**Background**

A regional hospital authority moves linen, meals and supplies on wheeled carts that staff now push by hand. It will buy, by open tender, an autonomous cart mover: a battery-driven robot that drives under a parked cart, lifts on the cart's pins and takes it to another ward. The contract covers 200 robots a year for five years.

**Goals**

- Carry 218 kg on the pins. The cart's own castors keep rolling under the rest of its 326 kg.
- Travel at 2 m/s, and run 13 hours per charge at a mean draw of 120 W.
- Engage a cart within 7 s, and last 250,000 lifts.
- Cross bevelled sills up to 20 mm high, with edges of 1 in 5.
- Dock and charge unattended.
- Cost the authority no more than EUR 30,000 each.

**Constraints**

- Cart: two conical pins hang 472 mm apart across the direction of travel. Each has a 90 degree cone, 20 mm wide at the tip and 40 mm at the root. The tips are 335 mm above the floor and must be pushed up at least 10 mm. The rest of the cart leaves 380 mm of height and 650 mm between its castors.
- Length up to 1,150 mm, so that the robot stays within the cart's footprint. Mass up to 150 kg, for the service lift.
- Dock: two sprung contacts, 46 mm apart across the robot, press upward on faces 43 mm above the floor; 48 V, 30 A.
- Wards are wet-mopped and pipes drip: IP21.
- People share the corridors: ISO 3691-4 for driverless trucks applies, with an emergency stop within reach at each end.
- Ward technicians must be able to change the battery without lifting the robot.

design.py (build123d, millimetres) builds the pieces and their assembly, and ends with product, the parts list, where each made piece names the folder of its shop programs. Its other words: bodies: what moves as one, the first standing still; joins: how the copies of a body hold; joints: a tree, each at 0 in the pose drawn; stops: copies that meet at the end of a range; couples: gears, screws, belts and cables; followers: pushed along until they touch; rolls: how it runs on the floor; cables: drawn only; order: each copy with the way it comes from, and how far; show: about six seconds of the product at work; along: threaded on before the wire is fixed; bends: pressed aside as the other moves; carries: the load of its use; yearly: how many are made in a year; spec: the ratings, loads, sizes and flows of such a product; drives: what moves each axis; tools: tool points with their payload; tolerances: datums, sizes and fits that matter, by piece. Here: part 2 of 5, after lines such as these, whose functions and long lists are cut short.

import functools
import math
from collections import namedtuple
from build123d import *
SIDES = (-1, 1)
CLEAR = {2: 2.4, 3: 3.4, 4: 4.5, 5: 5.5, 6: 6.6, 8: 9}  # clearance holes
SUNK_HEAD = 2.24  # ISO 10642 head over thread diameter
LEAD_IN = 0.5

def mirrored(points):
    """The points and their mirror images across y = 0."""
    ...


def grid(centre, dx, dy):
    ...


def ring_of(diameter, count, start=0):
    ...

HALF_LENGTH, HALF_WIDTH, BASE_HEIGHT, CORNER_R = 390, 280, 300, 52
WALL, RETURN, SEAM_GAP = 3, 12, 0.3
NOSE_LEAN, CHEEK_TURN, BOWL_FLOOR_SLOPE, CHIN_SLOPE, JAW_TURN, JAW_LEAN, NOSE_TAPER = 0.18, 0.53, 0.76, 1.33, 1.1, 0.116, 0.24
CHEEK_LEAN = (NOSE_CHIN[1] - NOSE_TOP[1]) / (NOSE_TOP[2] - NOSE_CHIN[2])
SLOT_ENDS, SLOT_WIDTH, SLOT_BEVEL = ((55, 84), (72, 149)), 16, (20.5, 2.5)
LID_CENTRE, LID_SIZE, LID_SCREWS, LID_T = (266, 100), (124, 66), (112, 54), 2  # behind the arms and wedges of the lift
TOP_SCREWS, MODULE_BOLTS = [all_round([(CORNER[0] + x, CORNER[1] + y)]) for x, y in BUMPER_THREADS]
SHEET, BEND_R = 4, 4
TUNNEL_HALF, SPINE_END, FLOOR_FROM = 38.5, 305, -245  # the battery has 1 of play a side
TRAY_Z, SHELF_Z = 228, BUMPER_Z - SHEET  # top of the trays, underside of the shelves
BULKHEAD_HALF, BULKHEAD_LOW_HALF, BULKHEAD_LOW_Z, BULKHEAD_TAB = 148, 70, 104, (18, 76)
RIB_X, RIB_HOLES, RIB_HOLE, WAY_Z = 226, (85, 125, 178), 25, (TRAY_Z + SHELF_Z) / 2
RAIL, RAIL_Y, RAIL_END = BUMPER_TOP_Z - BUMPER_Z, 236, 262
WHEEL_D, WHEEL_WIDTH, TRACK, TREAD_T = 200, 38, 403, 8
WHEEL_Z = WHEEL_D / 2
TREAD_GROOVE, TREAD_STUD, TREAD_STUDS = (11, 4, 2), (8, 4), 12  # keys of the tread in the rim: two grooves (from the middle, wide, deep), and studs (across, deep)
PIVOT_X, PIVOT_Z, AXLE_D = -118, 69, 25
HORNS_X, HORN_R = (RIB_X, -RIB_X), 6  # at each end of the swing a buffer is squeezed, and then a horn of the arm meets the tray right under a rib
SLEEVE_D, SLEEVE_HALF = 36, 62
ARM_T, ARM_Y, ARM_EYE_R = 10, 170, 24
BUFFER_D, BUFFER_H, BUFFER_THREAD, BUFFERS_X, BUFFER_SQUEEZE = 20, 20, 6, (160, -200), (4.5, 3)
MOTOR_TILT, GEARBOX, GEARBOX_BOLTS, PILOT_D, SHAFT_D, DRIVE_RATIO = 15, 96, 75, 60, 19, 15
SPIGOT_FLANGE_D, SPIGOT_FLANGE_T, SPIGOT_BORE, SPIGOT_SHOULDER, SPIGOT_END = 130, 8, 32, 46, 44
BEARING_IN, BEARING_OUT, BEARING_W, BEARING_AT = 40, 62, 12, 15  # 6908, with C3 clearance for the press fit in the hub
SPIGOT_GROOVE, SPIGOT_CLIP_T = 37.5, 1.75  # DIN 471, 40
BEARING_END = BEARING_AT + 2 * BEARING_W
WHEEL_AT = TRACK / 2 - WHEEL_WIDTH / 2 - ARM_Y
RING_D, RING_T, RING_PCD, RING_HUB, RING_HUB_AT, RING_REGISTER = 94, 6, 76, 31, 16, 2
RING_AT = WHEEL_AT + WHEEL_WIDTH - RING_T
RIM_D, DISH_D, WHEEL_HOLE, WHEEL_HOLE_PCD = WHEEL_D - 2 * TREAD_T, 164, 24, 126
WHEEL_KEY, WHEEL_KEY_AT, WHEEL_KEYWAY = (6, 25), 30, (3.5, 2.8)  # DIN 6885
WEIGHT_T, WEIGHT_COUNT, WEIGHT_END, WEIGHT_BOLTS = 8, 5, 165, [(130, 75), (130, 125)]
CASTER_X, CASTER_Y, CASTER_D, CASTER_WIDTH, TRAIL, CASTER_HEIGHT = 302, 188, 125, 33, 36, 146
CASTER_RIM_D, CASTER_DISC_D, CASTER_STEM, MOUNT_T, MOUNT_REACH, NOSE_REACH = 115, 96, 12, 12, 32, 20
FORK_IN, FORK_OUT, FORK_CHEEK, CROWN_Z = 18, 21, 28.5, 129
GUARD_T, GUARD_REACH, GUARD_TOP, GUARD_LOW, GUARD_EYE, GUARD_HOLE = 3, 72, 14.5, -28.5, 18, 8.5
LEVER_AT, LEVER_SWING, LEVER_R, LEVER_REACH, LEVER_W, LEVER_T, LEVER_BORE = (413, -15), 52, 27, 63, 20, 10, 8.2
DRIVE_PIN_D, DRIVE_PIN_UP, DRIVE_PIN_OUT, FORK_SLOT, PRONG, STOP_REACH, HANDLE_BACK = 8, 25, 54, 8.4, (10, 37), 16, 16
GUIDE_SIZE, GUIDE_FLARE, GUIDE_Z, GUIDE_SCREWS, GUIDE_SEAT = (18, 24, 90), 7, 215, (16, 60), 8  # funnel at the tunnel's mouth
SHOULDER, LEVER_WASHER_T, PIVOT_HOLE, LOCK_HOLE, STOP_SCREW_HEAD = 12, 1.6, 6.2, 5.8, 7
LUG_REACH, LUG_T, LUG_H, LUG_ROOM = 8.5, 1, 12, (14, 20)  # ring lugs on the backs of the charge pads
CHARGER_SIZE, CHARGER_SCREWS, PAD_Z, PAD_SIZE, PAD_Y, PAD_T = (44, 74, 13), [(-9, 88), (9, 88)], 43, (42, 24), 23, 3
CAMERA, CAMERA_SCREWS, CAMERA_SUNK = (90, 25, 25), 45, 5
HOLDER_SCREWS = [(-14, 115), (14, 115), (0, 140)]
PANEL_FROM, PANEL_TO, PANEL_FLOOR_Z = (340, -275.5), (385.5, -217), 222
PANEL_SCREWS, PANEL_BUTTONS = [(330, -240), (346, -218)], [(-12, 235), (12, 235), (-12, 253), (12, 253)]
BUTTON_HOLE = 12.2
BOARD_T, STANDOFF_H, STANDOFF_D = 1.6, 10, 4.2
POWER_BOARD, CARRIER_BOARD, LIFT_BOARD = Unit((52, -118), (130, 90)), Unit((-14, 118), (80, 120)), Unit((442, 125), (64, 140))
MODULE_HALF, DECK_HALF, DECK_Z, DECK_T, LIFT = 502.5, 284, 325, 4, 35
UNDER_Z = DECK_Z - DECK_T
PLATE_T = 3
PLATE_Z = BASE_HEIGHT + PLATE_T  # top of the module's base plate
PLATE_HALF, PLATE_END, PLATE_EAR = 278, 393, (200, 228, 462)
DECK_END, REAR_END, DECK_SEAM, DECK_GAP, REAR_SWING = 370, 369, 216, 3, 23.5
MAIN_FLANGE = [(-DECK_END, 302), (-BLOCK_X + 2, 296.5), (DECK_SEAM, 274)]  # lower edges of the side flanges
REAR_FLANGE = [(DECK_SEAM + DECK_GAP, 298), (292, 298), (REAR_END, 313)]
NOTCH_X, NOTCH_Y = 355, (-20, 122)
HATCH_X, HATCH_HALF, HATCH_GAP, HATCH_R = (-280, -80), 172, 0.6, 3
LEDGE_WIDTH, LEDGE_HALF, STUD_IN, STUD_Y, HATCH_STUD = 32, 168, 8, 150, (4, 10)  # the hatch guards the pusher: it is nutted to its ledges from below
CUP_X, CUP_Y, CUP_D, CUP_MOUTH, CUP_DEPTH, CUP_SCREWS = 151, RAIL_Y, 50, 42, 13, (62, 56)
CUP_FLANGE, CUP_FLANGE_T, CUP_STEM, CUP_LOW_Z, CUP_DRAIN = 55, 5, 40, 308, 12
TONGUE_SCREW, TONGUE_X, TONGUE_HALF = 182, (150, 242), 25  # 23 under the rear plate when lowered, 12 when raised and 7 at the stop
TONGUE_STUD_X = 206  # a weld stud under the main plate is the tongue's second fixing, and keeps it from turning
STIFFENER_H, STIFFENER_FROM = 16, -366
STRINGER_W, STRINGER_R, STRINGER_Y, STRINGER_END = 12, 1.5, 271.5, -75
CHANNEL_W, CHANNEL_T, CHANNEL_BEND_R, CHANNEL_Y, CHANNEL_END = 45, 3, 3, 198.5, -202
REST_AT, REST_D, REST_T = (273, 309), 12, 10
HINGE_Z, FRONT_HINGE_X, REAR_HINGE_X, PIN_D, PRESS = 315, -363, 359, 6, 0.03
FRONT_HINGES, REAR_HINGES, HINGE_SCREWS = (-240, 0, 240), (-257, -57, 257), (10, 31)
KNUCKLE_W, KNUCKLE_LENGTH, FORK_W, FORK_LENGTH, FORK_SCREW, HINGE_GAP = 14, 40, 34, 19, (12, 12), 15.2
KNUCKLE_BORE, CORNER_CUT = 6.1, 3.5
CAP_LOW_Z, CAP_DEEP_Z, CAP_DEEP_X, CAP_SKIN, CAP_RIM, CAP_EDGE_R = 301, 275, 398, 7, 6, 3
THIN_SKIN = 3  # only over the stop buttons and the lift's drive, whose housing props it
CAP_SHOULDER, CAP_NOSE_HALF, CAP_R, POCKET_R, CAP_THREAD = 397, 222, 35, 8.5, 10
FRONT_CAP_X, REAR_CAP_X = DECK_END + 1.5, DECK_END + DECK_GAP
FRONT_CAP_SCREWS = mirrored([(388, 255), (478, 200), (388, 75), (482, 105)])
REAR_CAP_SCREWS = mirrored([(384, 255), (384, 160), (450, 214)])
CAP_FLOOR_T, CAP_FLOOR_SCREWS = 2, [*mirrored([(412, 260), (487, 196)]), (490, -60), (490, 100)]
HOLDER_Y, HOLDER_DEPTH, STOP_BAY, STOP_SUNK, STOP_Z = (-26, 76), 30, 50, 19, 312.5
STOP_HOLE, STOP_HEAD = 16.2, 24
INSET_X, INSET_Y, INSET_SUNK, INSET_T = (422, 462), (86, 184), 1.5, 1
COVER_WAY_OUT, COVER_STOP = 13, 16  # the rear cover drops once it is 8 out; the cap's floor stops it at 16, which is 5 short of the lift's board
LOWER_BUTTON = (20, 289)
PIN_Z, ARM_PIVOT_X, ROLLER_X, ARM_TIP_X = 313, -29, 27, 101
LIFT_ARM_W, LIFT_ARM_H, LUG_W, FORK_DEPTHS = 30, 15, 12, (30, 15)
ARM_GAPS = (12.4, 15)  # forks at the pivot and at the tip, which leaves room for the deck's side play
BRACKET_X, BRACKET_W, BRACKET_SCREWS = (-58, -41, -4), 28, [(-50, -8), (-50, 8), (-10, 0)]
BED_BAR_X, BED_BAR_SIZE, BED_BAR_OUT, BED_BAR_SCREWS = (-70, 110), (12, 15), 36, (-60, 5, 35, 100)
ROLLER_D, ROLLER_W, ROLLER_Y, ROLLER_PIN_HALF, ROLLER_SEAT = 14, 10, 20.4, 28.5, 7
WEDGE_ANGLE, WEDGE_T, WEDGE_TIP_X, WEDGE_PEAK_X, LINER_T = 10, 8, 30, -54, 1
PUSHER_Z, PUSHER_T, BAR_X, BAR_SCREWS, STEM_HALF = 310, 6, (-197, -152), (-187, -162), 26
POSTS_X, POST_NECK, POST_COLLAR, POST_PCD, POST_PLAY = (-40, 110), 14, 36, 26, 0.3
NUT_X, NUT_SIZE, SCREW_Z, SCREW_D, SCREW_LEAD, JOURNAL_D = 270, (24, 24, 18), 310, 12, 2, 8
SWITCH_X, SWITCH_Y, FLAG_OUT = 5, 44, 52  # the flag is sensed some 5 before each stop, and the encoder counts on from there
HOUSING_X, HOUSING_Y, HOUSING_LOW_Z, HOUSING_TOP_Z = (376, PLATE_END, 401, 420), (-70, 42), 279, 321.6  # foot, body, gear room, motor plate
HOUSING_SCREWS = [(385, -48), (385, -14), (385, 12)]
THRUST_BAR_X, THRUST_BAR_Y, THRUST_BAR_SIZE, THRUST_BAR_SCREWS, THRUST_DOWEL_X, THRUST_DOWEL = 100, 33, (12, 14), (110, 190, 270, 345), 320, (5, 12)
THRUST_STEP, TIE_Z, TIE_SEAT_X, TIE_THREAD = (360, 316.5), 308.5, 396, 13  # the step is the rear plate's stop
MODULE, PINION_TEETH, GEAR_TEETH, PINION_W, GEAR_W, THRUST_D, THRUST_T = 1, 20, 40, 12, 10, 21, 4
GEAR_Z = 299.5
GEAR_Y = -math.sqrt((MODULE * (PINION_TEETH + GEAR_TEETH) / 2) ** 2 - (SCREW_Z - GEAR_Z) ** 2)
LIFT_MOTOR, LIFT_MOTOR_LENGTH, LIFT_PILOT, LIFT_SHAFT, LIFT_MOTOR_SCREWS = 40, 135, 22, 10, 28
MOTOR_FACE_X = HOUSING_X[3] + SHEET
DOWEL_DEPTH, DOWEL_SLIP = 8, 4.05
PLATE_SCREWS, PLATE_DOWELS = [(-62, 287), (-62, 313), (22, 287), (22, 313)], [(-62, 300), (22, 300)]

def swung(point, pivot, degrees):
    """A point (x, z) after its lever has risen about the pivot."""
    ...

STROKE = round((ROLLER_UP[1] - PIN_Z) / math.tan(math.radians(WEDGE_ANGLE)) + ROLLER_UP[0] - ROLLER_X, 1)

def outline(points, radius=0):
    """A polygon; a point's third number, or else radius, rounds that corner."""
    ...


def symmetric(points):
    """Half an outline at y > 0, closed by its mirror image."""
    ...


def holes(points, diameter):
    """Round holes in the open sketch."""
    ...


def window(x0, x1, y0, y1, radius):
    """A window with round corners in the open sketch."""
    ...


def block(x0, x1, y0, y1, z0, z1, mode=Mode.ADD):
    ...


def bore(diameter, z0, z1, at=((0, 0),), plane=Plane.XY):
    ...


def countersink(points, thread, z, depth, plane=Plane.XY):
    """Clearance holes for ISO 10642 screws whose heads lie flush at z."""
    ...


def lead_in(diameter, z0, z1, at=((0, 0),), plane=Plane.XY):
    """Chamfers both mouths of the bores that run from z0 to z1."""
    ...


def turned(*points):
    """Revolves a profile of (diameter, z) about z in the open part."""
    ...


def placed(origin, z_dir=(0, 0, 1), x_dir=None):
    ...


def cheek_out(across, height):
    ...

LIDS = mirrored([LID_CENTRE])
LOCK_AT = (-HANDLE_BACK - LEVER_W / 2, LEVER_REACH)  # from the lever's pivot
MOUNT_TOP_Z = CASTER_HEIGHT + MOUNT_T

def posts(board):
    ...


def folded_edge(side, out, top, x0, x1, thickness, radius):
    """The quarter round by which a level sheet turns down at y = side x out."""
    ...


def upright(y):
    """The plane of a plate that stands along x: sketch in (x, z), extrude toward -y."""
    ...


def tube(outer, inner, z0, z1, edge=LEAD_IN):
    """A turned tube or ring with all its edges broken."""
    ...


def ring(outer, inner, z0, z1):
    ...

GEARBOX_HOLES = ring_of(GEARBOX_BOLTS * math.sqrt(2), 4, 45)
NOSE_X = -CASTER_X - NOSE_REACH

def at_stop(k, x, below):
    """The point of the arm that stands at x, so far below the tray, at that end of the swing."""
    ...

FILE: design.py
def make_bogie_arm():
    rear_pad, front_pad = [BUFFER_H - squeeze for squeeze in BUFFER_SQUEEZE]
    tail = [(WEIGHT_END, 146, 12), (*at_stop(0, RIB_X + 10, rear_pad + 13), 6), (*at_stop(0, RIB_X + 10, rear_pad), 3), (*at_stop(0, BUFFERS_X[0] - 30, rear_pad), 40), (55, 170, 60)]
    back = [(PIVOT_X + 50, 194, 40), (*at_stop(1, BUFFERS_X[1] + 30, front_pad), 40), (*at_stop(1, -RIB_X - 10, front_pad), 3)]
    shape = [(NOSE_X, CASTER_HEIGHT), (-205, CASTER_HEIGHT, 25), (PIVOT_X - ARM_EYE_R - 8, PIVOT_Z - ARM_EYE_R, 30), (PIVOT_X + 40, PIVOT_Z - ARM_EYE_R, 60), (-50, 38, 60), (70, 38, 40),
             (WEIGHT_END, 55, 12), *tail, *back, (NOSE_X + 36, MOUNT_TOP_Z, 20), (NOSE_X, MOUNT_TOP_Z, 3)]
    with BuildPart() as arm:
        with BuildSketch():
            add(outline(shape))
            for k, x in enumerate(HORNS_X):
                SlotCenterPoint(at_stop(k, x, 2 * HORN_R + 1), at_stop(k, x, HORN_R), 2 * HORN_R)
            add(outline([(-168, 174), (-132, 108), (-84, 108), (-84, 174)], 12), mode=Mode.SUBTRACT)
            holes([(PIVOT_X, PIVOT_Z)], SLEEVE_D + 0.2)
            holes([(0, WHEEL_Z)], PILOT_D)
            holes([swung((x, y + WHEEL_Z), (0, WHEEL_Z), -MOTOR_TILT) for x, y in GEARBOX_HOLES], CLEAR[8])
            holes(WEIGHT_BOLTS, 8)
        extrude(amount=ARM_T)
        lead_in(PILOT_D, 0, ARM_T, [(0, WHEEL_Z)])
    return arm.part


def make_front_mount():
    inner = ARM_Y - CASTER_Y
    with BuildPart() as mount:
        with BuildSketch():
            add(outline([(-NOSE_REACH, inner), (3 * MOUNT_REACH, inner), (3 * MOUNT_REACH, inner + 10), (12, MOUNT_REACH - 6, 24), (-NOSE_REACH, MOUNT_REACH - 6, 20)]))
            holes([(0, 0)], CASTER_STEM)
        extrude(amount=MOUNT_T)
    return mount.part


def make_traction_weight():
    with BuildPart() as weight:
        with BuildSketch():
            add(outline([(42, 50, 4), (WEIGHT_END - 3, 56, 10), (WEIGHT_END - 3, 144, 10), (72, 162, 4)]))  # the slanted edge clears the gearbox
            holes(WEIGHT_BOLTS, CLEAR[8])
        extrude(amount=WEIGHT_T)
    return weight.part


def spigot_profile():
    return [(PILOT_D - 1, -5), (PILOT_D - 0.04, -4.5), (PILOT_D - 0.04, 0), (SPIGOT_FLANGE_D, 0), (SPIGOT_FLANGE_D, SPIGOT_FLANGE_T), (SPIGOT_SHOULDER, SPIGOT_FLANGE_T),
            (SPIGOT_SHOULDER, BEARING_AT), (BEARING_IN, BEARING_AT), (BEARING_IN, SPIGOT_END - 1), (BEARING_IN - 2, SPIGOT_END)]


def make_wheel_spigot():
    with BuildPart() as spigot:
        turned((SPIGOT_BORE, -5), *spigot_profile(), (SPIGOT_BORE, SPIGOT_END))
        add(ring(BEARING_IN + 1, SPIGOT_GROOVE, BEARING_END, BEARING_END + SPIGOT_CLIP_T + 0.1), mode=Mode.SUBTRACT)
        countersink(GEARBOX_HOLES, 8, SPIGOT_FLANGE_T, SPIGOT_FLANGE_T)
    return spigot.part


RING_SCREWS = ring_of(RING_PCD, 6)
WHEEL_HOLES = ring_of(WHEEL_HOLE_PCD, 6, 30)
WHEEL_END = WHEEL_AT + WHEEL_WIDTH
DISH_Z = RING_AT + RING_REGISTER  # the drive ring is centred by its rim
WHEEL_MIDDLE = WHEEL_AT + WHEEL_WIDTH / 2
RIM_GROOVES = [WHEEL_MIDDLE + s * TREAD_GROOVE[0] for s in SIDES]
RIM_HOLES = [Plane(origin=(x, y, WHEEL_MIDDLE), x_dir=(0, 0, 1), z_dir=(x, y, 0)) for x, y in ring_of(RIM_D, TREAD_STUDS)]


def tread_keys(mode):
    """The studs pass the torque and the grooves the side force, 1.3 MPa at the peak; the rim is also blasted and primed for the bond."""
    _, width, depth = TREAD_GROOVE
    for z in RIM_GROOVES:
        add(ring(RIM_D + 2, RIM_D - 2 * depth, z - width / 2, z + width / 2), mode=mode)
    with Locations(*RIM_HOLES):
        Cylinder(TREAD_STUD[0] / 2, 2 * TREAD_STUD[1], mode=mode)


def make_wheel_hub():
    seat = BEARING_OUT - PRESS  # the load goes round the outer rings, so they sit tight
    with BuildPart() as hub:
        turned((BEARING_OUT - 6, WHEEL_AT), (RIM_D, WHEEL_AT), (RIM_D, WHEEL_END), (DISH_D, WHEEL_END), (DISH_D - 8, DISH_Z), (RING_D + 2 * LEAD_IN, DISH_Z), (RING_D, DISH_Z - LEAD_IN), (RING_D, RING_AT),
               (seat + 2, RING_AT), (seat, RING_AT - 1), (seat, BEARING_AT), (BEARING_OUT - 6, BEARING_AT))
        bore(WHEEL_HOLE, WHEEL_AT, WHEEL_END, WHEEL_HOLES)
        bore(6, RING_AT - 14, RING_AT, RING_SCREWS)
        bore(5, RING_AT - 18, RING_AT, RING_SCREWS)
        tread_keys(Mode.SUBTRACT)
    return hub.part


def make_wheel_tread():
    with BuildPart() as tread:
        with BuildSketch(Plane.XZ):
            add(outline([(RIM_D / 2, WHEEL_AT), (WHEEL_D / 2 - 0.5, WHEEL_AT, 3), (WHEEL_D / 2, WHEEL_MIDDLE), (WHEEL_D / 2 - 0.5, WHEEL_END, 3), (RIM_D / 2, WHEEL_END)]))
        revolve(axis=Axis.Z)
        tread_keys(Mode.ADD)
    return tread.part


def make_bearing_spacer():
    return tube(BEARING_OUT - 0.2, BEARING_OUT - 6, BEARING_END, RING_AT - 0.1, 0.3)


def make_drive_ring():
    with BuildPart() as drive:
        turned((SHAFT_D + 1, RING_HUB_AT), (RING_HUB - 1, RING_HUB_AT), (RING_HUB, RING_HUB_AT + LEAD_IN), (RING_HUB, RING_AT), (RING_D - 1.26, RING_AT), (RING_D - 0.06, RING_AT + 0.6),
               (RING_D - 0.06, WHEEL_END - LEAD_IN), (RING_D - 1, WHEEL_END), (SHAFT_D, WHEEL_END), (SHAFT_D, RING_HUB_AT + LEAD_IN))
        block(0, SHAFT_D / 2 + WHEEL_KEYWAY[1], -WHEEL_KEY[0] / 2, WHEEL_KEY[0] / 2, RING_HUB_AT, WHEEL_END, Mode.SUBTRACT)
        countersink(RING_SCREWS, 6, WHEEL_END, RING_T)
    return drive.part


def make_foot_guard():
    """About the caster's axle; it reaches forward, to -x."""
    out, inside = FORK_OUT + GUARD_T, -GUARD_REACH + 2 * GUARD_T
    cheek = [(inside, GUARD_LOW), (inside + 8, GUARD_LOW), (-24, -GUARD_EYE - 3), (GUARD_EYE + 5, -GUARD_EYE, GUARD_EYE - 2), (13, GUARD_TOP), (-14.5, GUARD_TOP), (-14.5, -3, 1), (-29, GUARD_TOP), (inside, GUARD_TOP)]
    with BuildPart() as guard:
        with BuildSketch(Plane.XY.offset(GUARD_LOW)):
            add(outline(symmetric([(-GUARD_REACH, out, 2 * GUARD_T), (inside + 4, out)])))
            add(outline(symmetric([(-GUARD_REACH + GUARD_T, FORK_OUT, GUARD_T), (inside + 5, FORK_OUT)])), mode=Mode.SUBTRACT)
        extrude(amount=GUARD_TOP - GUARD_LOW)
        with BuildSketch(*[upright(s * (FORK_OUT + GUARD_T / 2)) for s in SIDES]):
            add(outline(cheek))
            holes([(0, 0)], GUARD_HOLE)
        extrude(amount=GUARD_T / 2, both=True)
    return guard.part


# ======== Fittings of the base


def make_battery_lever():
    """Drawn closed. Lowered, the flank of its notch pushes the battery off the connector; the disc's rim then slides past the pin while the prong dips out of its way.
    A battery that is pushed in stops on that rim, 6 inside the prong's reach, and the rising prong draws it home."""
    play = 0.3
    turn = math.degrees(play / STOP_REACH)
    with BuildPart() as lever:
        with BuildSketch() as profile:
            Circle(LEVER_R)
            add(outline([(3 - LEVER_R, -12), (-HANDLE_BACK, -12), (-HANDLE_BACK, LEVER_REACH), (-HANDLE_BACK - LEVER_W, LEVER_REACH), (-HANDLE_BACK - LEVER_W, 12, 20)]))
            with Locations(LOCK_AT):
                Circle(LEVER_W / 2)
            add(outline([(0, 0), (FORK_SLOT / 2 + PRONG[0], 0), (FORK_SLOT / 2 + PRONG[0], PRONG[1], 5), (FORK_SLOT / 2, PRONG[1], 1.5), (FORK_SLOT / 2, DRIVE_PIN_UP - 1), (0, DRIVE_PIN_UP - 1)]))
            SlotCenterPoint((0, DRIVE_PIN_UP + 29), (0, DRIVE_PIN_UP - 1), FORK_SLOT, mode=Mode.SUBTRACT)
            fillet(profile.vertices().sort_by_distance((-FORK_SLOT / 2, LEVER_R, 0))[0], 1)
            with BuildLine(mode=Mode.PRIVATE):  # way of the stop screw's head
                way = CenterArc((0, 0), STOP_REACH, 180 + turn, LEVER_SWING - 2 * turn)
            SlotArc(way, STOP_SCREW_HEAD + 2 * play, mode=Mode.SUBTRACT)
            holes([(0, 0)], LEVER_BORE)
            holes([LOCK_AT], 10)
        extrude(amount=LEVER_T)
    return lever.part


GUIDE_HOLES = [(GUIDE_SCREWS[0], s * GUIDE_SCREWS[1] / 2) for s in SIDES]


def make_battery_guide():
    """Lies on a wing, with x = 0 at the tunnel's wall."""
    depth, width, height = GUIDE_SIZE
    with BuildPart() as guide:
        with BuildSketch(Plane.XZ):
            add(outline([(0, 0), (width, 0), (width, depth, 2), (GUIDE_FLARE, depth, 2)]))
        extrude(amount=height / 2, both=True)
        with Locations(*[(x, y, depth) for x, y in GUIDE_HOLES]):
            CounterBoreHole(CLEAR[4] / 2, 4.5, depth - GUIDE_SEAT)
    return guide.part


PAD_SCREWS = [(-15, 0), (15, 0)]
PAD_HOLES = [*PAD_SCREWS, (0, 0)]  # a screw in the middle is the stud for the lead
CHARGER_X, CHARGER_BACK_T = -SPINE_END - SHEET - CHARGER_SIZE[0] / 2, 10


def make_charge_insulator():
    """Hangs on the bulkhead, behind the camera nose."""
    back, sole = -SPINE_END - SHEET, PAD_Z + PAD_T
    with BuildPart() as insulator:
        with BuildSketch(Plane.XY.offset(sole)):
            with Locations((CHARGER_X, 0)):
                RectangleRounded(*CHARGER_SIZE[:2], 5)
            with Locations(*mirrored([(CHARGER_X, PAD_Y - (LUG_ROOM[1] - LUG_ROOM[0]) / 2)])):
                SlotOverall(*LUG_ROOM[::-1], rotation=90, mode=Mode.SUBTRACT)
        extrude(amount=CHARGER_SIZE[2])
        block(back - CHARGER_BACK_T, back, -BULKHEAD_TAB[0], BULKHEAD_TAB[0], sole + CHARGER_SIZE[2], BULKHEAD_LOW_Z - 6)
        with BuildSketch(Plane.XZ):
            add(outline([(back - 5, sole + 5), (back - CHARGER_SIZE[0] + 4, sole + 5), (back - CHARGER_SIZE[0] + 4, sole + CHARGER_SIZE[2]), (back - 5, BULKHEAD_LOW_Z - 12)]))
        extrude(amount=3, both=True)
        bore(CLEAR[4], back - CHARGER_BACK_T, back, CHARGER_SCREWS, Plane.YZ)
        bore(5, sole, sole + 10, mirrored([(CHARGER_X + x, PAD_Y) for x, y in PAD_SCREWS]))  # for heat-set inserts
    return insulator.part


def make_charge_pad():
    with BuildPart() as pad:
        with BuildSketch():
            RectangleRounded(*PAD_SIZE, 4)
        extrude(amount=PAD_T)
        countersink(PAD_HOLES, 4, PAD_T, PAD_T)
    return pad.part


def camera_place(side):
    """On the middle of a camera's face, which lies behind its slot: z looks out, x runs up the slot."""
    ends = [Vector(-cheek_out(a, z), side * a, z) for a, z in SLOT_ENDS]
    out = Vector(-1, -side * CHEEK_TURN, CHEEK_LEAN).normalized()
    return Plane(origin=(ends[0] + ends[1]) / 2 - out * CAMERA_SUNK, z_dir=out, x_dir=ends[1] - ends[0])


CAMERA_HOLES = [(s * CAMERA_SCREWS / 2, 0) for s in SIDES]
CAMERA_SEAT = 5
HOLDER_T = 6


def make_camera_holder():
    back = -SPINE_END - SHEET
    with BuildPart() as holder:
        with BuildSketch(Plane.YZ.offset(back)):
            add(outline([(-74, BULKHEAD_LOW_Z), (74, BULKHEAD_LOW_Z), (80, 150), (-80, 150)], 6))
            holes(HOLDER_SCREWS, CLEAR[4])
        extrude(amount=-HOLDER_T)
        for side in SIDES:
            seat = camera_place(side).offset(-CAMERA[2])
            with BuildSketch(seat, mode=Mode.PRIVATE) as footprint:
                Rectangle(CAMERA_SCREWS + 15, CAMERA[1] - 5)
            extrude(footprint.sketch, amount=45, dir=(1, 0, 0))
            bore(CLEAR[3], -CAMERA_SEAT, 0, CAMERA_HOLES, seat)
            bore(7, -60, -CAMERA_SEAT, CAMERA_HOLES, seat)
        split(bisect_by=Plane.YZ.offset(back), keep=Keep.BOTTOM)
    return holder.part


def panel_face():
    along = Vector(PANEL_TO) - Vector(PANEL_FROM)
    return Plane(origin=(Vector(PANEL_TO) + Vector(PANEL_FROM)) / 2, x_dir=along, z_dir=along.cross(Vector(0, 0, 1)))


def make_control_panel():
    """Sits in the cut-back rear left corner."""
    face = panel_face()
    inward = lambda p, depth: tuple(Vector(p) - face.z_dir * depth)[:2]
    with BuildPart() as panel:
        with BuildSketch(Plane.XY.offset(PANEL_FLOOR_Z)):
            add(outline([inward(PANEL_FROM, WALL), PANEL_FROM, (PANEL_TO[0], PANEL_FROM[1], 45), PANEL_TO, inward(PANEL_TO, WALL)]))
        extrude(amount=WALL)
        with BuildSketch(Plane.XY.offset(PANEL_FLOOR_Z)):
            add(outline([PANEL_FROM, PANEL_TO, inward(PANEL_TO, WALL), inward(PANEL_FROM, WALL)]))
        extrude(amount=SHELF_Z - PANEL_FLOOR_Z)
        with BuildSketch(Plane.XY.offset(SHELF_Z)):
            add(outline([PANEL_FROM, PANEL_TO, inward((PANEL_TO[0] - 8, PANEL_TO[1] - 10), 42), inward((PANEL_FROM[0] + 8, PANEL_FROM[1] + 10), 42)]))
            holes(PANEL_SCREWS, 5)  # for heat-set inserts
        extrude(amount=-8)
        bore(BUTTON_HOLE, -WALL, 0, PANEL_BUTTONS, face)
    return panel.part


def board(unit):
    with BuildPart() as part:
        with BuildSketch():
            RectangleRounded(*unit.size, 3)
            holes(posts(unit._replace(at=(0, 0))), 3.2)
        extrude(amount=BOARD_T)
    return part.part


def make_power_board():
    return board(POWER_BOARD)


def make_carrier_board():
    return board(CARRIER_BOARD)


def make_lift_board():
    return board(LIFT_BOARD)


# ======== The module's plates and caps

FRONT_HINGE_PLACES = [placed((FRONT_HINGE_X, y, HINGE_Z)) for y in FRONT_HINGES]
REAR_HINGE_PLACES = [placed((REAR_HINGE_X, y, HINGE_Z), x_dir=(-1, 0, 0)) for y in REAR_HINGES]
MAIN_HINGE_HOLES = [(FRONT_HINGE_X + x, y) for y in FRONT_HINGES for x in HINGE_SCREWS]
REAR_HINGE_HOLES = [(REAR_HINGE_X - x, y) for y in REAR_HINGES for x in HINGE_SCREWS]
FORK_HOLES = [*[(FRONT_HINGE_X + FORK_SCREW[0], y + s * FORK_SCREW[1]) for y in FRONT_HINGES for s in SIDES], *[(REAR_HINGE_X - FORK_SCREW[0], y + s * FORK_SCREW[1]) for y in REAR_HINGES for s in SIDES]]
CUPS = mirrored([(CUP_X, CUP_Y)])
CUP_HOLES = [p for at in CUPS for p in grid(at, *CUP_SCREWS)]
MAIN_SCREWS = [*MAIN_HINGE_HOLES, *CUP_HOLES, (TONGUE_SCREW, 0)]
CAP_HOLES = [*[(-x, y) for x, y in FRONT_CAP_SCREWS], *REAR_CAP_SCREWS]
POST_HOLES = [(x, 0) for x in POSTS_X]
POST_SCREWS = ring_of(POST_PCD, 3)
POST_FEET = [(x + dx, dy) for x in POSTS_X for dx, dy in POST_SCREWS]
SWITCHES = [(SWITCH_X, SWITCH_Y), (SWITCH_X + STROKE, SWITCH_Y)]
SWITCH_HOLES = [(x, y + dy) for x, y in SWITCHES for dy in (13, 21)]
THRUST_DOWELS = mirrored([(THRUST_DOWEL_X, THRUST_BAR_Y)])
BED_BAR_YS = [s * RAIL_Y + way * BED_BAR_OUT for s in SIDES for way in SIDES]
LIFT_FEET = [*mirrored([(x, RAIL_Y + y) for x, y in BRACKET_SCREWS]), *[(x, y) for y in BED_BAR_YS for x in BED_BAR_SCREWS]]
PLATE_SUNK = [*FORK_HOLES, *CAP_HOLES, *HOUSING_SCREWS, *mirrored([(x, THRUST_BAR_Y) for x in THRUST_BAR_SCREWS]), *LIFT_FEET]


def cap_outline(inner, inset=0.0, back=None):
    """The plan of an end cap toward +x, from x = inner; back is the radius of its two inner corners."""
    slant = math.atan2(DECK_HALF - CAP_NOSE_HALF, MODULE_HALF - CAP_SHOULDER)
    shoulder = (CAP_SHOULDER - inset * math.tan(slant / 2), DECK_HALF - inset, CAP_R - inset)
    nose = (MODULE_HALF - inset, CAP_NOSE_HALF - inset * math.tan((math.pi / 2 - slant) / 2), CAP_R - inset)
    return outline(symmetric([(inner, DECK_HALF - inset, back), shoulder, nose]))


def make_base_plate():
    y0, y1, end = PLATE_EAR
    with BuildPart() as base:
        with BuildSketch():
            add(cap_outline(-PLATE_END, DECK_HALF - PLATE_HALF, 5), rotation=180)
            add(outline(symmetric([(PLATE_END - 20, y1), (end, y1, 10), (end, y0, 10), (PLATE_END - 20, y0)])))
            add(outline(symmetric([(PLATE_END, y0), (end + 1, y0)])), mode=Mode.SUBTRACT)
            window(-MODULE_HALF - 10, -MODULE_HALF + HOLDER_DEPTH + 1, -HOLDER_Y[0] + 1, -HOLDER_Y[1] - 1, 4)
            for x, y in LIDS:
                window(x - LID_SIZE[0] / 2 - 3, x + LID_SIZE[0] / 2 + 3, y - LID_SIZE[1] / 2 - 3, y + LID_SIZE[1] / 2 + 3, 8)
            for side in SIDES:
                window(-300, 60, side * 95, side * 185, 20)
                window(90, 300, side * 95, side * 185, 20)
                add(outline([(DECK_END - 5, side * PLATE_HALF), (PLATE_END, side * PLATE_HALF), (PLATE_END, side * (PLATE_HALF - 10))]), mode=Mode.SUBTRACT)  # room for the rear cap's rim
            window(NUT_X - NUT_SIZE[0] / 2 - 4, HOUSING_X[0] + 1, -NUT_SIZE[1] / 2 - 2, NUT_SIZE[1] / 2 + 2, 4)  # the nut runs here
            holes(MODULE_BOLTS, CLEAR[8])
            holes(TOP_SCREWS, 16)
            holes(SWITCH_HOLES, 2)
            holes(THRUST_DOWELS, THRUST_DOWEL[0])
        extrude(amount=PLATE_T)
        countersink([(x, -y) for x, y in (*PLATE_SUNK, *POST_FEET)], 4, 0, PLATE_T, Plane.XY.rotated((180, 0, 0)))
    return base.part


DECK_EDGE, FLANGE_TOP_Z = DECK_HALF - BEND_R - DECK_T, DECK_Z - BEND_R - DECK_T


def side_flanges(lower_edge):
    """Both turned-down sides of a deck plate."""
    x0, x1 = lower_edge[0][0], lower_edge[-1][0]
    with BuildPart() as flanges:
        with BuildSketch(*[upright(s * (DECK_HALF - DECK_T / 2)) for s in SIDES]):
            add(outline([(x0, FLANGE_TOP_Z), *lower_edge, (x1, FLANGE_TOP_Z)]))
        extrude(amount=DECK_T / 2, both=True)
        for side in SIDES:
            add(folded_edge(side, DECK_HALF, DECK_Z, x0, x1, DECK_T, BEND_R))
    return flanges.part


def make_main_plate():
    with BuildPart() as deck:
        with BuildSketch(Plane.XY.offset(UNDER_Z)):
            add(outline(symmetric([(-DECK_END, DECK_EDGE), (DECK_SEAM, DECK_EDGE)])))
            window(HATCH_X[0] - HATCH_GAP, HATCH_X[1] + HATCH_GAP, -HATCH_HALF - HATCH_GAP, HATCH_HALF + HATCH_GAP, HATCH_R)
            holes(CUPS, CUP_D + 0.4)
        extrude(amount=DECK_T)
        add(side_flanges(MAIN_FLANGE))
        countersink(MAIN_SCREWS, 6, DECK_Z, DECK_T)
    return deck.part


def make_deck_stringer():
    with BuildPart() as stringer:
        with BuildSketch(Plane.YZ.offset(STIFFENER_FROM)):
            RectangleRounded(STRINGER_W, STIFFENER_H, STRINGER_R)
        extrude(amount=STRINGER_END - STIFFENER_FROM)
    return stringer.part

def make_deck_channel():
    """Drawn with its legs down; they are welded under the main plate, and both ends stay open."""
    with BuildPart() as channel:
        with BuildSketch(Plane.YZ.offset(STIFFENER_FROM)):
            for inset, radius, mode in ((0, CHANNEL_BEND_R + CHANNEL_T, Mode.ADD), (CHANNEL_T, CHANNEL_BEND_R, Mode.SUBTRACT)):
                half, top = CHANNEL_W / 2 - inset, STIFFENER_H - inset
                add(outline([(-half, 0), (half, 0), (half, top, radius), (-half, top, radius)]), mode=mode)
        extrude(amount=CHANNEL_END - STIFFENER_FROM)
    return channel.part


def make_rear_plate():
    with BuildPart() as deck:
        with BuildSketch(Plane.XY.offset(UNDER_Z)):
            add(outline(symmetric([(DECK_SEAM + DECK_GAP, DECK_EDGE), (REAR_END, DECK_EDGE)])))
            window(NOTCH_X, DECK_END + 20, *NOTCH_Y, 3)
        extrude(amount=DECK_T)
        add(side_flanges(REAR_FLANGE))
        countersink(REAR_HINGE_HOLES, 6, DECK_Z, DECK_T)
        for side in SIDES:
            countersink([(0, 0)], 3, 0, DECK_T, Plane(placed((REST_AT[0], side * DECK_HALF, REST_AT[1]), (0, side, 0))))
    return deck.part


def make_hatch():
    with BuildPart() as hatch:
        with BuildSketch():
            RectangleRounded(HATCH_X[1] - HATCH_X[0], 2 * HATCH_HALF, HATCH_R)
        extrude(amount=DECK_T)
    return hatch.part


LEDGE_HOLES = mirrored([(STUD_IN, STUD_Y)])


def make_hatch_ledge():
    with BuildPart() as ledge:
        with BuildSketch():
            RectangleRounded(LEDGE_WIDTH, 2 * LEDGE_HALF, 3)
            holes(LEDGE_HOLES, CLEAR[5])
        extrude(amount=DECK_T)
    return ledge.part


def make_tongue():
    """Reaches under the rear plate and takes it up."""
    with BuildPart() as tongue:
        with BuildSketch():
            add(outline(symmetric([(x - TONGUE_SCREW, TONGUE_HALF) for x in TONGUE_X]), 5))
            holes([(0, 0)], CLEAR[6])
            holes([(TONGUE_STUD_X - TONGUE_SCREW, 0)], CLEAR[5])  # takes the stud's flange
        extrude(amount=DECK_T)
    return tongue.part


def make_rest_pad():
    return tube(REST_D, 3, 0, REST_T)


CEILING_Z, HIGH_CEILING_Z = DECK_Z - CAP_SKIN, DECK_Z - THIN_SKIN


def cap_body(inner, low):
    """An end cap toward +x, with its rounded upper edge and the bay for the stop button's holder."""
    with BuildPart() as cap:
        with BuildSketch(Plane.XY.offset(low)):
            add(cap_outline(inner))
        extrude(amount=DECK_Z - low)
        fillet([e for e in cap.edges().group_by(Axis.Z)[-1] if e.center().X > inner + 1], CAP_EDGE_R)
        with BuildSketch(Plane.XY.offset(CAP_LOW_Z - 1)):
            add(outline([(x, y) for x, y in zip((MODULE_HALF - HOLDER_DEPTH, MODULE_HALF + 9, MODULE_HALF + 9, MODULE_HALF - HOLDER_DEPTH), sorted(2 * HOLDER_Y))], 4.5))
        extrude(amount=DECK_Z, mode=Mode.SUBTRACT)
    return cap.part


def cap_room(inner, bosses, opening):
    """The plan of the hollow under a cap: it leaves the rim and the screw bosses, and opens toward the deck between two y."""
    with BuildSketch() as room:
        add(cap_outline(inner + CAP_RIM, CAP_RIM))
        window(MODULE_HALF - HOLDER_DEPTH - CAP_RIM, MODULE_HALF + 20, HOLDER_Y[0] - CAP_RIM, HOLDER_Y[1] + CAP_RIM, 8)
        for x0, x1, y0, y1 in bosses:
            window(x0, x1, y0, y1, 6)
        add(outline([(inner - 40, opening[0]), (inner + 20, opening[0]), (inner + 20, opening[1]), (inner - 40, opening[1])]))
        offset(amount=-POCKET_R)
        offset(amount=POCKET_R)
    return room.sketch


def boss(x, y, out=0):
    """A screw boss that joins the nearer of the cap's long walls."""
    return (x - 40, x + 8, y - 8, y + 8 + out) if x < 430 else (x - 8, x + 60, y - 8, y + 8 + out)


def cap_threads(points, z):
    bore(4, z, z + CAP_THREAD, points)
    bore(3.3, z, z + CAP_THREAD + 3, points)


def thin_room(*bays):
    """Raises the ceiling over the stop button, and over these bays (x0, x1, y0, y1)."""
    with BuildSketch(Plane.XY.offset(CAP_DEEP_Z + CAP_FLOOR_T)) as room:
        for x0, x1, y0, y1 in ((MODULE_HALF - HOLDER_DEPTH - 34, MODULE_HALF - HOLDER_DEPTH + 12, -11, 11), *bays):
            with Locations(((x0 + x1) / 2, (y0 + y1) / 2)):
                RectangleRounded(x1 - x0, y1 - y0, POCKET_R)
    extrude(room.sketch, amount=HIGH_CEILING_Z - CAP_DEEP_Z - CAP_FLOOR_T, mode=Mode.SUBTRACT)


@functools.cache
def make_front_cap():
    """Drawn toward +x like the rear cap, and turned round."""
    with BuildPart() as cap:
        add(cap_body(FRONT_CAP_X, CAP_LOW_Z))
        with BuildSketch(Plane.XY.offset(CAP_LOW_Z)):  # seat for the base plate
            add(cap_outline(FRONT_CAP_X - 1, CAP_RIM - 2))
        extrude(amount=PLATE_Z - CAP_LOW_Z, mode=Mode.SUBTRACT)
        with BuildSketch(Plane.XY.offset(CAP_LOW_Z)):
            add(cap_room(FRONT_CAP_X, [boss(*p) for p in FRONT_CAP_SCREWS], (-130, -95)))
        extrude(amount=CEILING_Z - CAP_LOW_Z, mode=Mode.SUBTRACT)
        thin_room()
        with BuildSketch(Plane.XY.offset(DECK_Z)):
            with Locations((sum(INSET_X) / 2, sum(INSET_Y) / 2)):
                RectangleRounded(INSET_X[1] - INSET_X[0], INSET_Y[1] - INSET_Y[0], 3.5)
        extrude(amount=-INSET_SUNK, mode=Mode.SUBTRACT)
        cap_threads(FRONT_CAP_SCREWS, PLATE_Z)
    return cap.part


CAP_FLOOR_Z = CAP_DEEP_Z + CAP_FLOOR_T


def deep_room():
    """The plan of the room for the lift's drive and board, which hangs behind the base."""
    with BuildSketch() as room:
        add(cap_outline(REAR_CAP_X - 40, CAP_RIM))
        for x, y in CAP_FLOOR_SCREWS:
            window(*((x - 7, x + 60, y - 7, y + 7) if x > 430 else (x - 7, x + 7, y - math.copysign(7, y), y + math.copysign(60, y))), 6)
        offset(amount=-POCKET_R)
        offset(amount=POCKET_R)
    return room.sketch


@functools.cache
def make_rear_cap():
    with BuildPart() as cap:
        add(cap_body(REAR_CAP_X, CAP_DEEP_Z))
        with BuildSketch(Plane.XY.offset(HIGH_CEILING_Z)):  # lip in the notch of the rear plate
            tip, y0, y1 = NOTCH_X + DECK_GAP + 2.5, NOTCH_Y[0] + 2, NOTCH_Y[1] - 2
            half = lambda y, way: [(tip, y, 3), (REAR_CAP_X, y, CORNER_CUT), (REAR_CAP_X, y + 9 * way), (REAR_CAP_X + 1, y + 9 * way)]
            add(outline([*half(y0, -1), *half(y1, 1)[::-1]]))
        extrude(amount=THIN_SKIN)
        block(DECK_END, CAP_DEEP_X, -DECK_HALF, DECK_HALF, CAP_DEEP_Z, CAP_LOW_Z, Mode.SUBTRACT)  # over the bumpers
        with BuildSketch(Plane.XY.offset(CAP_DEEP_Z)):  # seat for the floor
            add(cap_outline(REAR_CAP_X, CAP_RIM / 2))
        extrude(amount=CAP_FLOOR_T, mode=Mode.SUBTRACT)
        with BuildSketch(Plane.XY.offset(CAP_DEEP_Z)):
            add(deep_room())
        extrude(amount=PLATE_Z - CAP_DEEP_Z, mode=Mode.SUBTRACT)
        with BuildSketch(Plane.XY.offset(CAP_DEEP_Z)):
            bosses = [(x - 40, x + 8, y - 8, y + 8) if x < 430 else (x - 8, x + 8, y - math.copysign(8, y), y + math.copysign(60, y)) for x, y in REAR_CAP_SCREWS]
            posts_ = [(x - 8, x + 60, y - 8, y + 8) if x > 430 else (x - 60, x + 8, y - math.copysign(14, y), y + math.copysign(60, y)) for x, y in CAP_FLOOR_SCREWS]
            add(cap_room(REAR_CAP_X, [*bosses, *posts_], (HOUSING_Y[0] - 10, NOTCH_Y[1] + 14)))
        extrude(amount=CEILING_Z - CAP_DEEP_Z, mode=Mode.SUBTRACT)
        thin_room((REAR_CAP_X - 20, MOTOR_FACE_X + 4, HOUSING_Y[0] - 4, HOUSING_Y[1] + 4), (MOTOR_FACE_X - 2, MOTOR_FACE_X + LIFT_MOTOR + 2, GEAR_Y - LIFT_MOTOR_LENGTH - 12, 11))
        cap_threads(REAR_CAP_SCREWS, PLATE_Z)
        cap_threads(CAP_FLOOR_SCREWS, CAP_FLOOR_Z)
        bore(BUTTON_HOLE, MODULE_HALF - CAP_RIM, MODULE_HALF, [LOWER_BUTTON], Plane.YZ)
    return cap.part


def make_cap_floor():
    with BuildPart() as floor:
        with BuildSketch():
            add(cap_outline(REAR_CAP_X, CAP_RIM / 2 + 0.5))
            add(outline(symmetric([(DECK_END, DECK_HALF), (HALF_LENGTH + COVER_STOP - 1, DECK_HALF)])), mode=Mode.SUBTRACT)
            holes(CAP_FLOOR_SCREWS, CLEAR[4])
            holes(posts(LIFT_BOARD), STANDOFF_D)
        extrude(amount=CAP_FLOOR_T)
    return floor.part


def make_stop_holder():
    back, panel, y0, y1 = MODULE_HALF - HOLDER_DEPTH, MODULE_HALF - STOP_SUNK, HOLDER_Y[0] + 0.2, HOLDER_Y[1] - 0.2
    with BuildPart() as holder:
        with BuildSketch(Plane.XY.offset(CAP_LOW_Z)):
            add(outline([(back, y0, 5), (MODULE_HALF, y0), (MODULE_HALF, y1), (back, y1, 5)]))
        extrude(amount=DECK_Z - CAP_LOW_Z)
        fillet(holder.edges().group_by(Axis.Z)[-1].sort_by(Axis.X)[-1], CAP_EDGE_R)
        with BuildSketch(Plane.XY.offset(CAP_LOW_Z)):
            add(outline(symmetric([(MODULE_HALF + 1, STOP_BAY / 2 - 1.5), (panel, STOP_BAY / 2 - 5, 7)])))
        extrude(amount=DECK_Z, mode=Mode.SUBTRACT)
        block(back, panel - WALL, -13, 13, CAP_LOW_Z, DECK_Z - 2.5, Mode.SUBTRACT)
        block(back + WALL, MODULE_HALF - WALL, STOP_BAY / 2 + WALL, y1 - WALL, CAP_LOW_Z, DECK_Z - WALL, Mode.SUBTRACT)
        bore(STOP_HOLE, back, panel, [(0, STOP_Z)], Plane.YZ)
    return holder.part


def make_cap_inset():
    with BuildPart() as inset:
        with BuildSketch():
            RectangleRounded(INSET_X[1] - INSET_X[0] - 1, INSET_Y[1] - INSET_Y[0] - 1, 3.5)
        extrude(amount=INSET_T)
    return inset.part


# ======== Hinges and lift. Levers have their first pin as y, and point to +x.

EYE_R = UNDER_Z - HINGE_Z
FORK_TOP = EYE_R - 1


def make_hinge_knuckle():
    with BuildPart() as knuckle:
        with BuildSketch(Plane.XZ):
            Circle(EYE_R)
            Rectangle(KNUCKLE_LENGTH, 2 * EYE_R, align=(Align.MIN, Align.CENTER))
            holes([(0, 0)], KNUCKLE_BORE)
        extrude(amount=KNUCKLE_W / 2, both=True)
        lead_in(KNUCKLE_BORE, -KNUCKLE_W / 2, KNUCKLE_W / 2, plane=Plane.XZ)
        bore(6, -EYE_R, EYE_R, [(x, 0) for x in HINGE_SCREWS])
    return knuckle.part


def make_hinge_fork():
    foot, top = PLATE_Z - HINGE_Z, FORK_TOP
    with BuildPart() as fork:
        with BuildSketch(Plane.XZ):
            add(outline([(-top - 0.5, foot), (FORK_LENGTH, foot), (FORK_LENGTH, top), (-top - 0.5, top, top)]))
            holes([(0, 0)], PIN_D - PRESS)
        extrude(amount=FORK_W / 2, both=True)
        lead_in(PIN_D - PRESS, -FORK_W / 2, FORK_W / 2, plane=Plane.XZ)
        block(-EYE_R, FORK_LENGTH, -HINGE_GAP / 2, HINGE_GAP / 2, -EYE_R - 1, top, Mode.SUBTRACT)
        bore(4, foot, top, mirrored([FORK_SCREW]))
    return fork.part


ARM_LENGTH, ARM_ROLLER = ARM_TIP_X - ARM_PIVOT_X, ROLLER_X - ARM_PIVOT_X
ARM_BORES = [(0, PIN_D - PRESS), (ARM_ROLLER, ROLLER_SEAT - PRESS), (ARM_LENGTH, PIN_D - PRESS)]  # the pins at both ends are pressed in until they are flush


def make_lift_arm():
    with BuildPart() as arm:
        with BuildSketch(Plane.XZ):
            with Locations((ARM_LENGTH / 2, 0)):
                SlotCenterToCenter(ARM_LENGTH, LIFT_ARM_H)
            for x, diameter in ARM_BORES:
                holes([(x, 0)], diameter)
        extrude(amount=LIFT_ARM_W / 2, both=True)
        for x, diameter in ARM_BORES:
            lead_in(diameter, -LIFT_ARM_W / 2, LIFT_ARM_W / 2, [(x, 0)], Plane.XZ)
        with BuildSketch():
            for x, depth, gap in zip((0, ARM_LENGTH), FORK_DEPTHS, ARM_GAPS):
                with Locations((x, 0)):
                    RectangleRounded(2 * depth, gap, CORNER_CUT)
        extrude(amount=LIFT_ARM_H, both=True, mode=Mode.SUBTRACT)
    return arm.part


BRACKET_HOLES = [(x - ARM_PIVOT_X, y) for x, y in BRACKET_SCREWS]


def make_arm_bracket():
    x0, x1, x2 = [x - ARM_PIVOT_X for x in BRACKET_X]
    with BuildPart() as bracket:
        with BuildSketch(Plane.XY.offset(PLATE_Z - PIN_Z)):
            add(outline(symmetric([(x0, BRACKET_W / 2, 2), (x1, BRACKET_W / 2, 2), (x1, LUG_W / 2, CORNER_CUT), (x2, LUG_W / 2, 2)])))
        extrude(amount=PIN_Z - PLATE_Z + LIFT_ARM_H / 2)
        bore(PIN_D + 2, -LUG_W, LUG_W, plane=Plane.XZ)
        lead_in(PIN_D + 2, -LUG_W / 2, LUG_W / 2, plane=Plane.XZ)
        bore(4, PLATE_Z - PIN_Z, LIFT_ARM_H / 2, BRACKET_HOLES)
    return bracket.part


def make_bed_bar():
    width, height = BED_BAR_SIZE
    with BuildPart() as bar:
        block(*BED_BAR_X, -width / 2, width / 2, 0, height)
        bore(4, 0, height, [(x, 0) for x in BED_BAR_SCREWS])
    return bar.part


CARRIER_LOW_Z, NOTCH_AT, NOTCH_WIDTH, NOTCH_R = PIN_Z - LIFT_ARM_H / 2, ARM_TIP_X - CUP_X - 1.5, 13, 2


def make_cup_carrier():
    x, y = CUP_SCREWS[0] / 2 + 7, CUP_SCREWS[1] / 2 + 7
    with BuildPart() as carrier:
        with BuildSketch(Plane.XY.offset(CARRIER_LOW_Z)):
            add(outline(symmetric([(x, y, 7), (-x, y, 7), (-x, LUG_W / 2, CORNER_CUT), (NOTCH_AT - NOTCH_WIDTH / 2 - 3.5, LUG_W / 2)])))
            holes([(0, 0)], CUP_STEM + 0.4)
            holes(grid((0, 0), *CUP_SCREWS), 6)
        extrude(amount=UNDER_Z - CARRIER_LOW_Z)
        bore(CUP_FLANGE + 0.4, UNDER_Z - CUP_FLANGE_T - 0.1, UNDER_Z)
        with BuildSketch(Plane.XZ):  # rests on the arm's pin, so the deck comes down by its weight alone
            with Locations((NOTCH_AT, PIN_Z + PIN_D / 2)):
                RectangleRounded(NOTCH_WIDTH, 2 * LIFT_ARM_H, NOTCH_R, align=(Align.CENTER, Align.MAX))
        extrude(amount=LUG_W, both=True, mode=Mode.SUBTRACT)
    return carrier.part


def make_cup():
    """Takes the conical pin of the cart."""
    seat, floor = UNDER_Z - CUP_FLANGE_T, DECK_Z - CUP_DEPTH
    with BuildPart() as cup:
        turned((CUP_DRAIN, CUP_LOW_Z), (CUP_STEM - 1, CUP_LOW_Z), (CUP_STEM, CUP_LOW_Z + LEAD_IN), (CUP_STEM, seat), (CUP_FLANGE, seat), (CUP_FLANGE, UNDER_Z), (CUP_D, UNDER_Z), (CUP_D, DECK_Z - LEAD_IN),
               (CUP_D - 1, DECK_Z), (CUP_MOUTH, DECK_Z), (CUP_MOUTH - 2 * CUP_DEPTH, floor), (CUP_DRAIN, floor))
    return cup.part


PIN_GROOVE, E_CLIP_T, E_CLIP_Y = 5, 0.7, ROLLER_Y + ROLLER_W / 2 + 0.3  # DIN 6799, 5


def make_roller_pin():
    with BuildPart() as pin:
        seat = LIFT_ARM_W / 2  # the journals pass freely through the arm
        turned(*symmetric([(0, ROLLER_PIN_HALF), (PIN_D - 2 * LEAD_IN, ROLLER_PIN_HALF), (PIN_D, ROLLER_PIN_HALF - LEAD_IN), (PIN_D, seat), (ROLLER_SEAT, seat - 1)]))
        for side in SIDES:
            add(ring(PIN_D + 1, PIN_GROOVE, side * E_CLIP_Y, side * (E_CLIP_Y + E_CLIP_T + 0.1)), mode=Mode.SUBTRACT)
    return pin.part


WEDGE_LOW_Z = PLATE_Z + LINER_T
WEDGE_YS = [s * RAIL_Y + way * ROLLER_Y for s in SIDES for way in SIDES]
WEDGE_HOLES = [(x, y) for y in WEDGE_YS for x in BAR_SCREWS]


def ramp_z(x):
    angle = math.radians(WEDGE_ANGLE)
    return PIN_Z - ROLLER_D / 2 / math.cos(angle) + (ROLLER_X - x) * math.tan(angle)


def make_wedge():
    peak = ramp_z(WEDGE_PEAK_X)
    with BuildPart() as wedge:
        with BuildSketch(Plane.XZ):
            add(outline([(BAR_X[0], WEDGE_LOW_Z), (WEDGE_TIP_X, WEDGE_LOW_Z), (WEDGE_TIP_X, ramp_z(WEDGE_TIP_X)), (WEDGE_PEAK_X, peak), (WEDGE_PEAK_X - 3, peak), (WEDGE_PEAK_X - 20, PUSHER_Z + 3, 10),
                         (BAR_X[1] + 14, PUSHER_Z + 3), (BAR_X[1] + 6, PUSHER_Z, 10), (BAR_X[0], PUSHER_Z)]))
        extrude(amount=WEDGE_T / 2, both=True)
        bore(4, WEDGE_LOW_Z, PUSHER_Z, [(x, 0) for x in BAR_SCREWS])
    return wedge.part


def make_slide_liner():
    with BuildPart() as liner:
        block(BAR_X[0] - 3, WEDGE_TIP_X + round(STROKE) + 3, -WEDGE_T / 2 - 2, WEDGE_T / 2 + 2, 0, LINER_T)
    return liner.part


def make_pusher():
    out, end = RAIL_Y + ROLLER_Y + WEDGE_T / 2 + 3, NUT_X + NUT_SIZE[0]
    with BuildPart() as pusher:
        with BuildSketch():
            add(outline(symmetric([(BAR_X[0], out, 4), (BAR_X[1], out, 4), (BAR_X[1], 150, 30), (BAR_X[1] + 55, STEM_HALF, 30), (end, STEM_HALF, 5)])))
            with Locations((SWITCH_X, 0)):  # flag over the limit switches
                Rectangle(12, FLAG_OUT, align=(Align.CENTER, Align.MIN))
            with Locations(*[(x - STROKE / 2, 0) for x in POSTS_X]):  # the ends of these slots stop the stroke
                SlotCenterToCenter(STROKE - POST_PLAY, POST_NECK + POST_PLAY, mode=Mode.SUBTRACT)
            window(TONGUE_X[0], end + 10, -SCREW_D / 2 - 1.5, SCREW_D / 2 + 1.5, 5)  # for the screw, and the tongue's nuts
            window(NUT_X - NUT_SIZE[0] / 2 - 0.2, NUT_X + NUT_SIZE[0] / 2 + 0.1, -NUT_SIZE[1] / 2 - 0.3, NUT_SIZE[1] / 2 + 0.3, 0.8)
        extrude(amount=PUSHER_T)
        countersink(WEDGE_HOLES, 4, PUSHER_T, PUSHER_T)
    return pusher.part


POST_H, COLLAR_H = PUSHER_Z + PUSHER_T + 2 * POST_PLAY - PLATE_Z, PUSHER_Z - POST_PLAY - PLATE_Z


def make_guide_post():
    with BuildPart() as post:
        turned((4, 0), (POST_COLLAR, 0), (POST_COLLAR, COLLAR_H), (POST_NECK, COLLAR_H), (POST_NECK, POST_H - LEAD_IN), (POST_NECK - 1, POST_H), (4, POST_H))
        bore(4, 0, POST_H, POST_SCREWS)
    return post.part


GEAR_ROOM, PLATE_SEAT = (GEAR_Y - 24, 14), 10
TIE_SCREWS = [(s * THRUST_BAR_Y, TIE_Z) for s in SIDES]


def make_thrust_bar():
    width, height = THRUST_BAR_SIZE
    with BuildPart() as bar:
        block(THRUST_BAR_X, HOUSING_X[0], -width / 2, width / 2, PLATE_Z, PLATE_Z + height)
        block(THRUST_STEP[0], HOUSING_X[0], -width, width, THRUST_STEP[1], PLATE_Z + height, Mode.SUBTRACT)
        bore(4, PLATE_Z, PLATE_Z + height, [(x, 0) for x in THRUST_BAR_SCREWS])
        bore(THRUST_DOWEL[0] - PRESS, PLATE_Z, PLATE_Z + height, [(THRUST_DOWEL_X, 0)])
        lead_in(THRUST_DOWEL[0] - PRESS, PLATE_Z, PLATE_Z + height, [(THRUST_DOWEL_X, 0)])
        bore(4, HOUSING_X[0] - TIE_THREAD, HOUSING_X[0], [(0, TIE_Z)], Plane.YZ)
        bore(3.3, HOUSING_X[0] - TIE_THREAD - 3, HOUSING_X[0], [(0, TIE_Z)], Plane.YZ)
    return bar.part


def make_gear_housing():
    foot, body, room, back = HOUSING_X
    with BuildPart() as housing:
        block(body, back, *HOUSING_Y, HOUSING_LOW_Z, HOUSING_TOP_Z)
        block(foot, body, *HOUSING_Y, PLATE_Z, HOUSING_TOP_Z)
        block(room, back, *GEAR_ROOM, HOUSING_LOW_Z, HOUSING_TOP_Z, Mode.SUBTRACT)
        bore(JOURNAL_D + 2, foot, room, [(0, SCREW_Z)], Plane.YZ)
        lead_in(JOURNAL_D + 2, foot, room, [(0, SCREW_Z)], Plane.YZ)
        bore(CLEAR[4], foot, back, [*PLATE_SCREWS, *TIE_SCREWS], Plane.YZ)
        bore(8, TIE_SEAT_X, back, TIE_SCREWS, Plane.YZ)
        bore(8, foot, back - PLATE_SEAT, PLATE_SCREWS, Plane.YZ)
        bore(4 - PRESS, back - DOWEL_DEPTH, back, PLATE_DOWELS, Plane.YZ)
        bore(4, PLATE_Z, HOUSING_TOP_Z, HOUSING_SCREWS)
    return housing.part


LIFT_MOTOR_HOLES = grid((GEAR_Y, GEAR_Z), LIFT_MOTOR_SCREWS, LIFT_MOTOR_SCREWS)


def make_motor_plate():
    """Drawn flat, with y and z of the robot as x and y."""
    with BuildPart() as part:
        with BuildSketch():
            add(outline([(y, z) for y, z in zip((*HOUSING_Y, *HOUSING_Y[::-1]), sorted(2 * (HOUSING_LOW_Z, UNDER_Z)))], 2))
            holes([(GEAR_Y, GEAR_Z)], LIFT_PILOT)
            holes([(0, SCREW_Z)], 16)
            holes(PLATE_SCREWS, 4)
            holes(PLATE_DOWELS, DOWEL_SLIP)
        extrude(amount=SHEET)
        countersink([(y, -z) for y, z in LIFT_MOTOR_HOLES], 4, 0, SHEET, Plane.XY.rotated((180, 0, 0)))
    return part.part


BACKLASH = 0.08
KEYS = {JOURNAL_D: (2, 1.2, 1.0), LIFT_SHAFT: (3, 1.8, 1.4)}  # DIN 6885: width, depth in the shaft, depth in the hub


def spur_gear(teeth, shaft, width):
    """Involute teeth of 20 degrees; a tooth and the keyway point along x."""
    pitch = MODULE * teeth / 2
    base, root, tip = pitch * math.cos(math.radians(20)), pitch - 1.25 * MODULE, pitch + MODULE
    unwound = lambda r: math.tan(a := math.acos(min(base / r, 1))) - a
    half = lambda r: (math.pi * MODULE / 2 - BACKLASH) / (2 * pitch) + unwound(pitch) - unwound(r)
    at = lambda r, a: (r * math.cos(a), r * math.sin(a))
    with BuildPart() as gear:
        with BuildSketch():
            with BuildLine():
                for k in range(teeth):
                    mid, step = 2 * math.pi * k / teeth, 2 * math.pi / teeth
                    for way in SIDES:
                        ThreePointArc(*[at(r, mid + way * half(r)) for r in (root, pitch, tip)])
                    ThreePointArc(at(tip, mid - half(tip)), at(tip, mid), at(tip, mid + half(tip)))
                    ThreePointArc(at(root, mid + half(root)), at(root, mid + step / 2), at(root, mid + step - half(root)))
            make_face()
            holes([(0, 0)], shaft)
            Rectangle(shaft / 2 + KEYS[shaft][2], KEYS[shaft][0], align=(Align.MIN, Align.CENTER), mode=Mode.SUBTRACT)
        extrude(amount=width)
        lead_in(shaft, 0, width)
    return gear.part


def make_screw_pinion():
    return spur_gear(PINION_TEETH, JOURNAL_D, PINION_W)


def make_motor_gear():
    return spur_gear(GEAR_TEETH, LIFT_SHAFT, GEAR_W)


# ======== Standard parts


def socket(across_flats, top, depth):
    with BuildSketch(Plane.XY.offset(top)) as key:
        RegularPolygon(across_flats / 2, 6, major_radius=False)
    extrude(key.sketch, amount=-depth, mode=Mode.SUBTRACT)


def shank(d, length):
    return [(0, -length), (0.8 * d, -length), (d, 0.1 * d - length)]


@functools.cache
def make_cap_screw(d, length):
    head, key = {3: (5.5, 2.5), 4: (7, 3), 5: (8.5, 4), 6: (10, 5), 8: (13, 6)}[d]  # ISO 4762
    with BuildPart() as screw:
        turned(*shank(d, length), (d, 0), (head, 0), (head, 0.9 * d), (0.9 * head, d), (0, d))
        socket(key, d, 0.55 * d)
    return screw.part


@functools.cache
def make_button_screw(d, length):
    head, key = {3: (5.7, 2), 4: (7.6, 2.5), 6: (10.5, 4), 8: (14, 5)}[d]  # ISO 7380
    with BuildPart() as screw:
        turned(*shank(d, length), (d, 0), (head, 0), (head, 0.1 * d), (0.82 * head, 0.33 * d), (0.5 * head, 0.55 * d), (0, 0.55 * d))
        socket(key, 0.55 * d, 0.35 * d)
    return screw.part


@functools.cache
def make_sunk_screw(d, length):
    with BuildPart() as screw:  # ISO 10642
        turned(*shank(d, length), (d, (1 - SUNK_HEAD) * d / 2), (SUNK_HEAD * d, 0), (0, 0))
        socket({2: 1.3, 3: 2, 4: 2.5, 6: 4, 8: 5}[d], 0, 0.4 * d)
    return screw.part


def hexagon(across_flats, z0, z1):
    with BuildSketch(Plane.XY.offset(z0)) as flats:
        RegularPolygon(across_flats / 2, 6, major_radius=False)
    extrude(flats.sketch, amount=z1 - z0)


def make_axle_bolt():
    with BuildPart() as bolt:  # ISO 4017, M8 x 60
        turned(*shank(8, 60), (8, 0), (0, 0))
        hexagon(13, 0, 5.3)
    return bolt.part
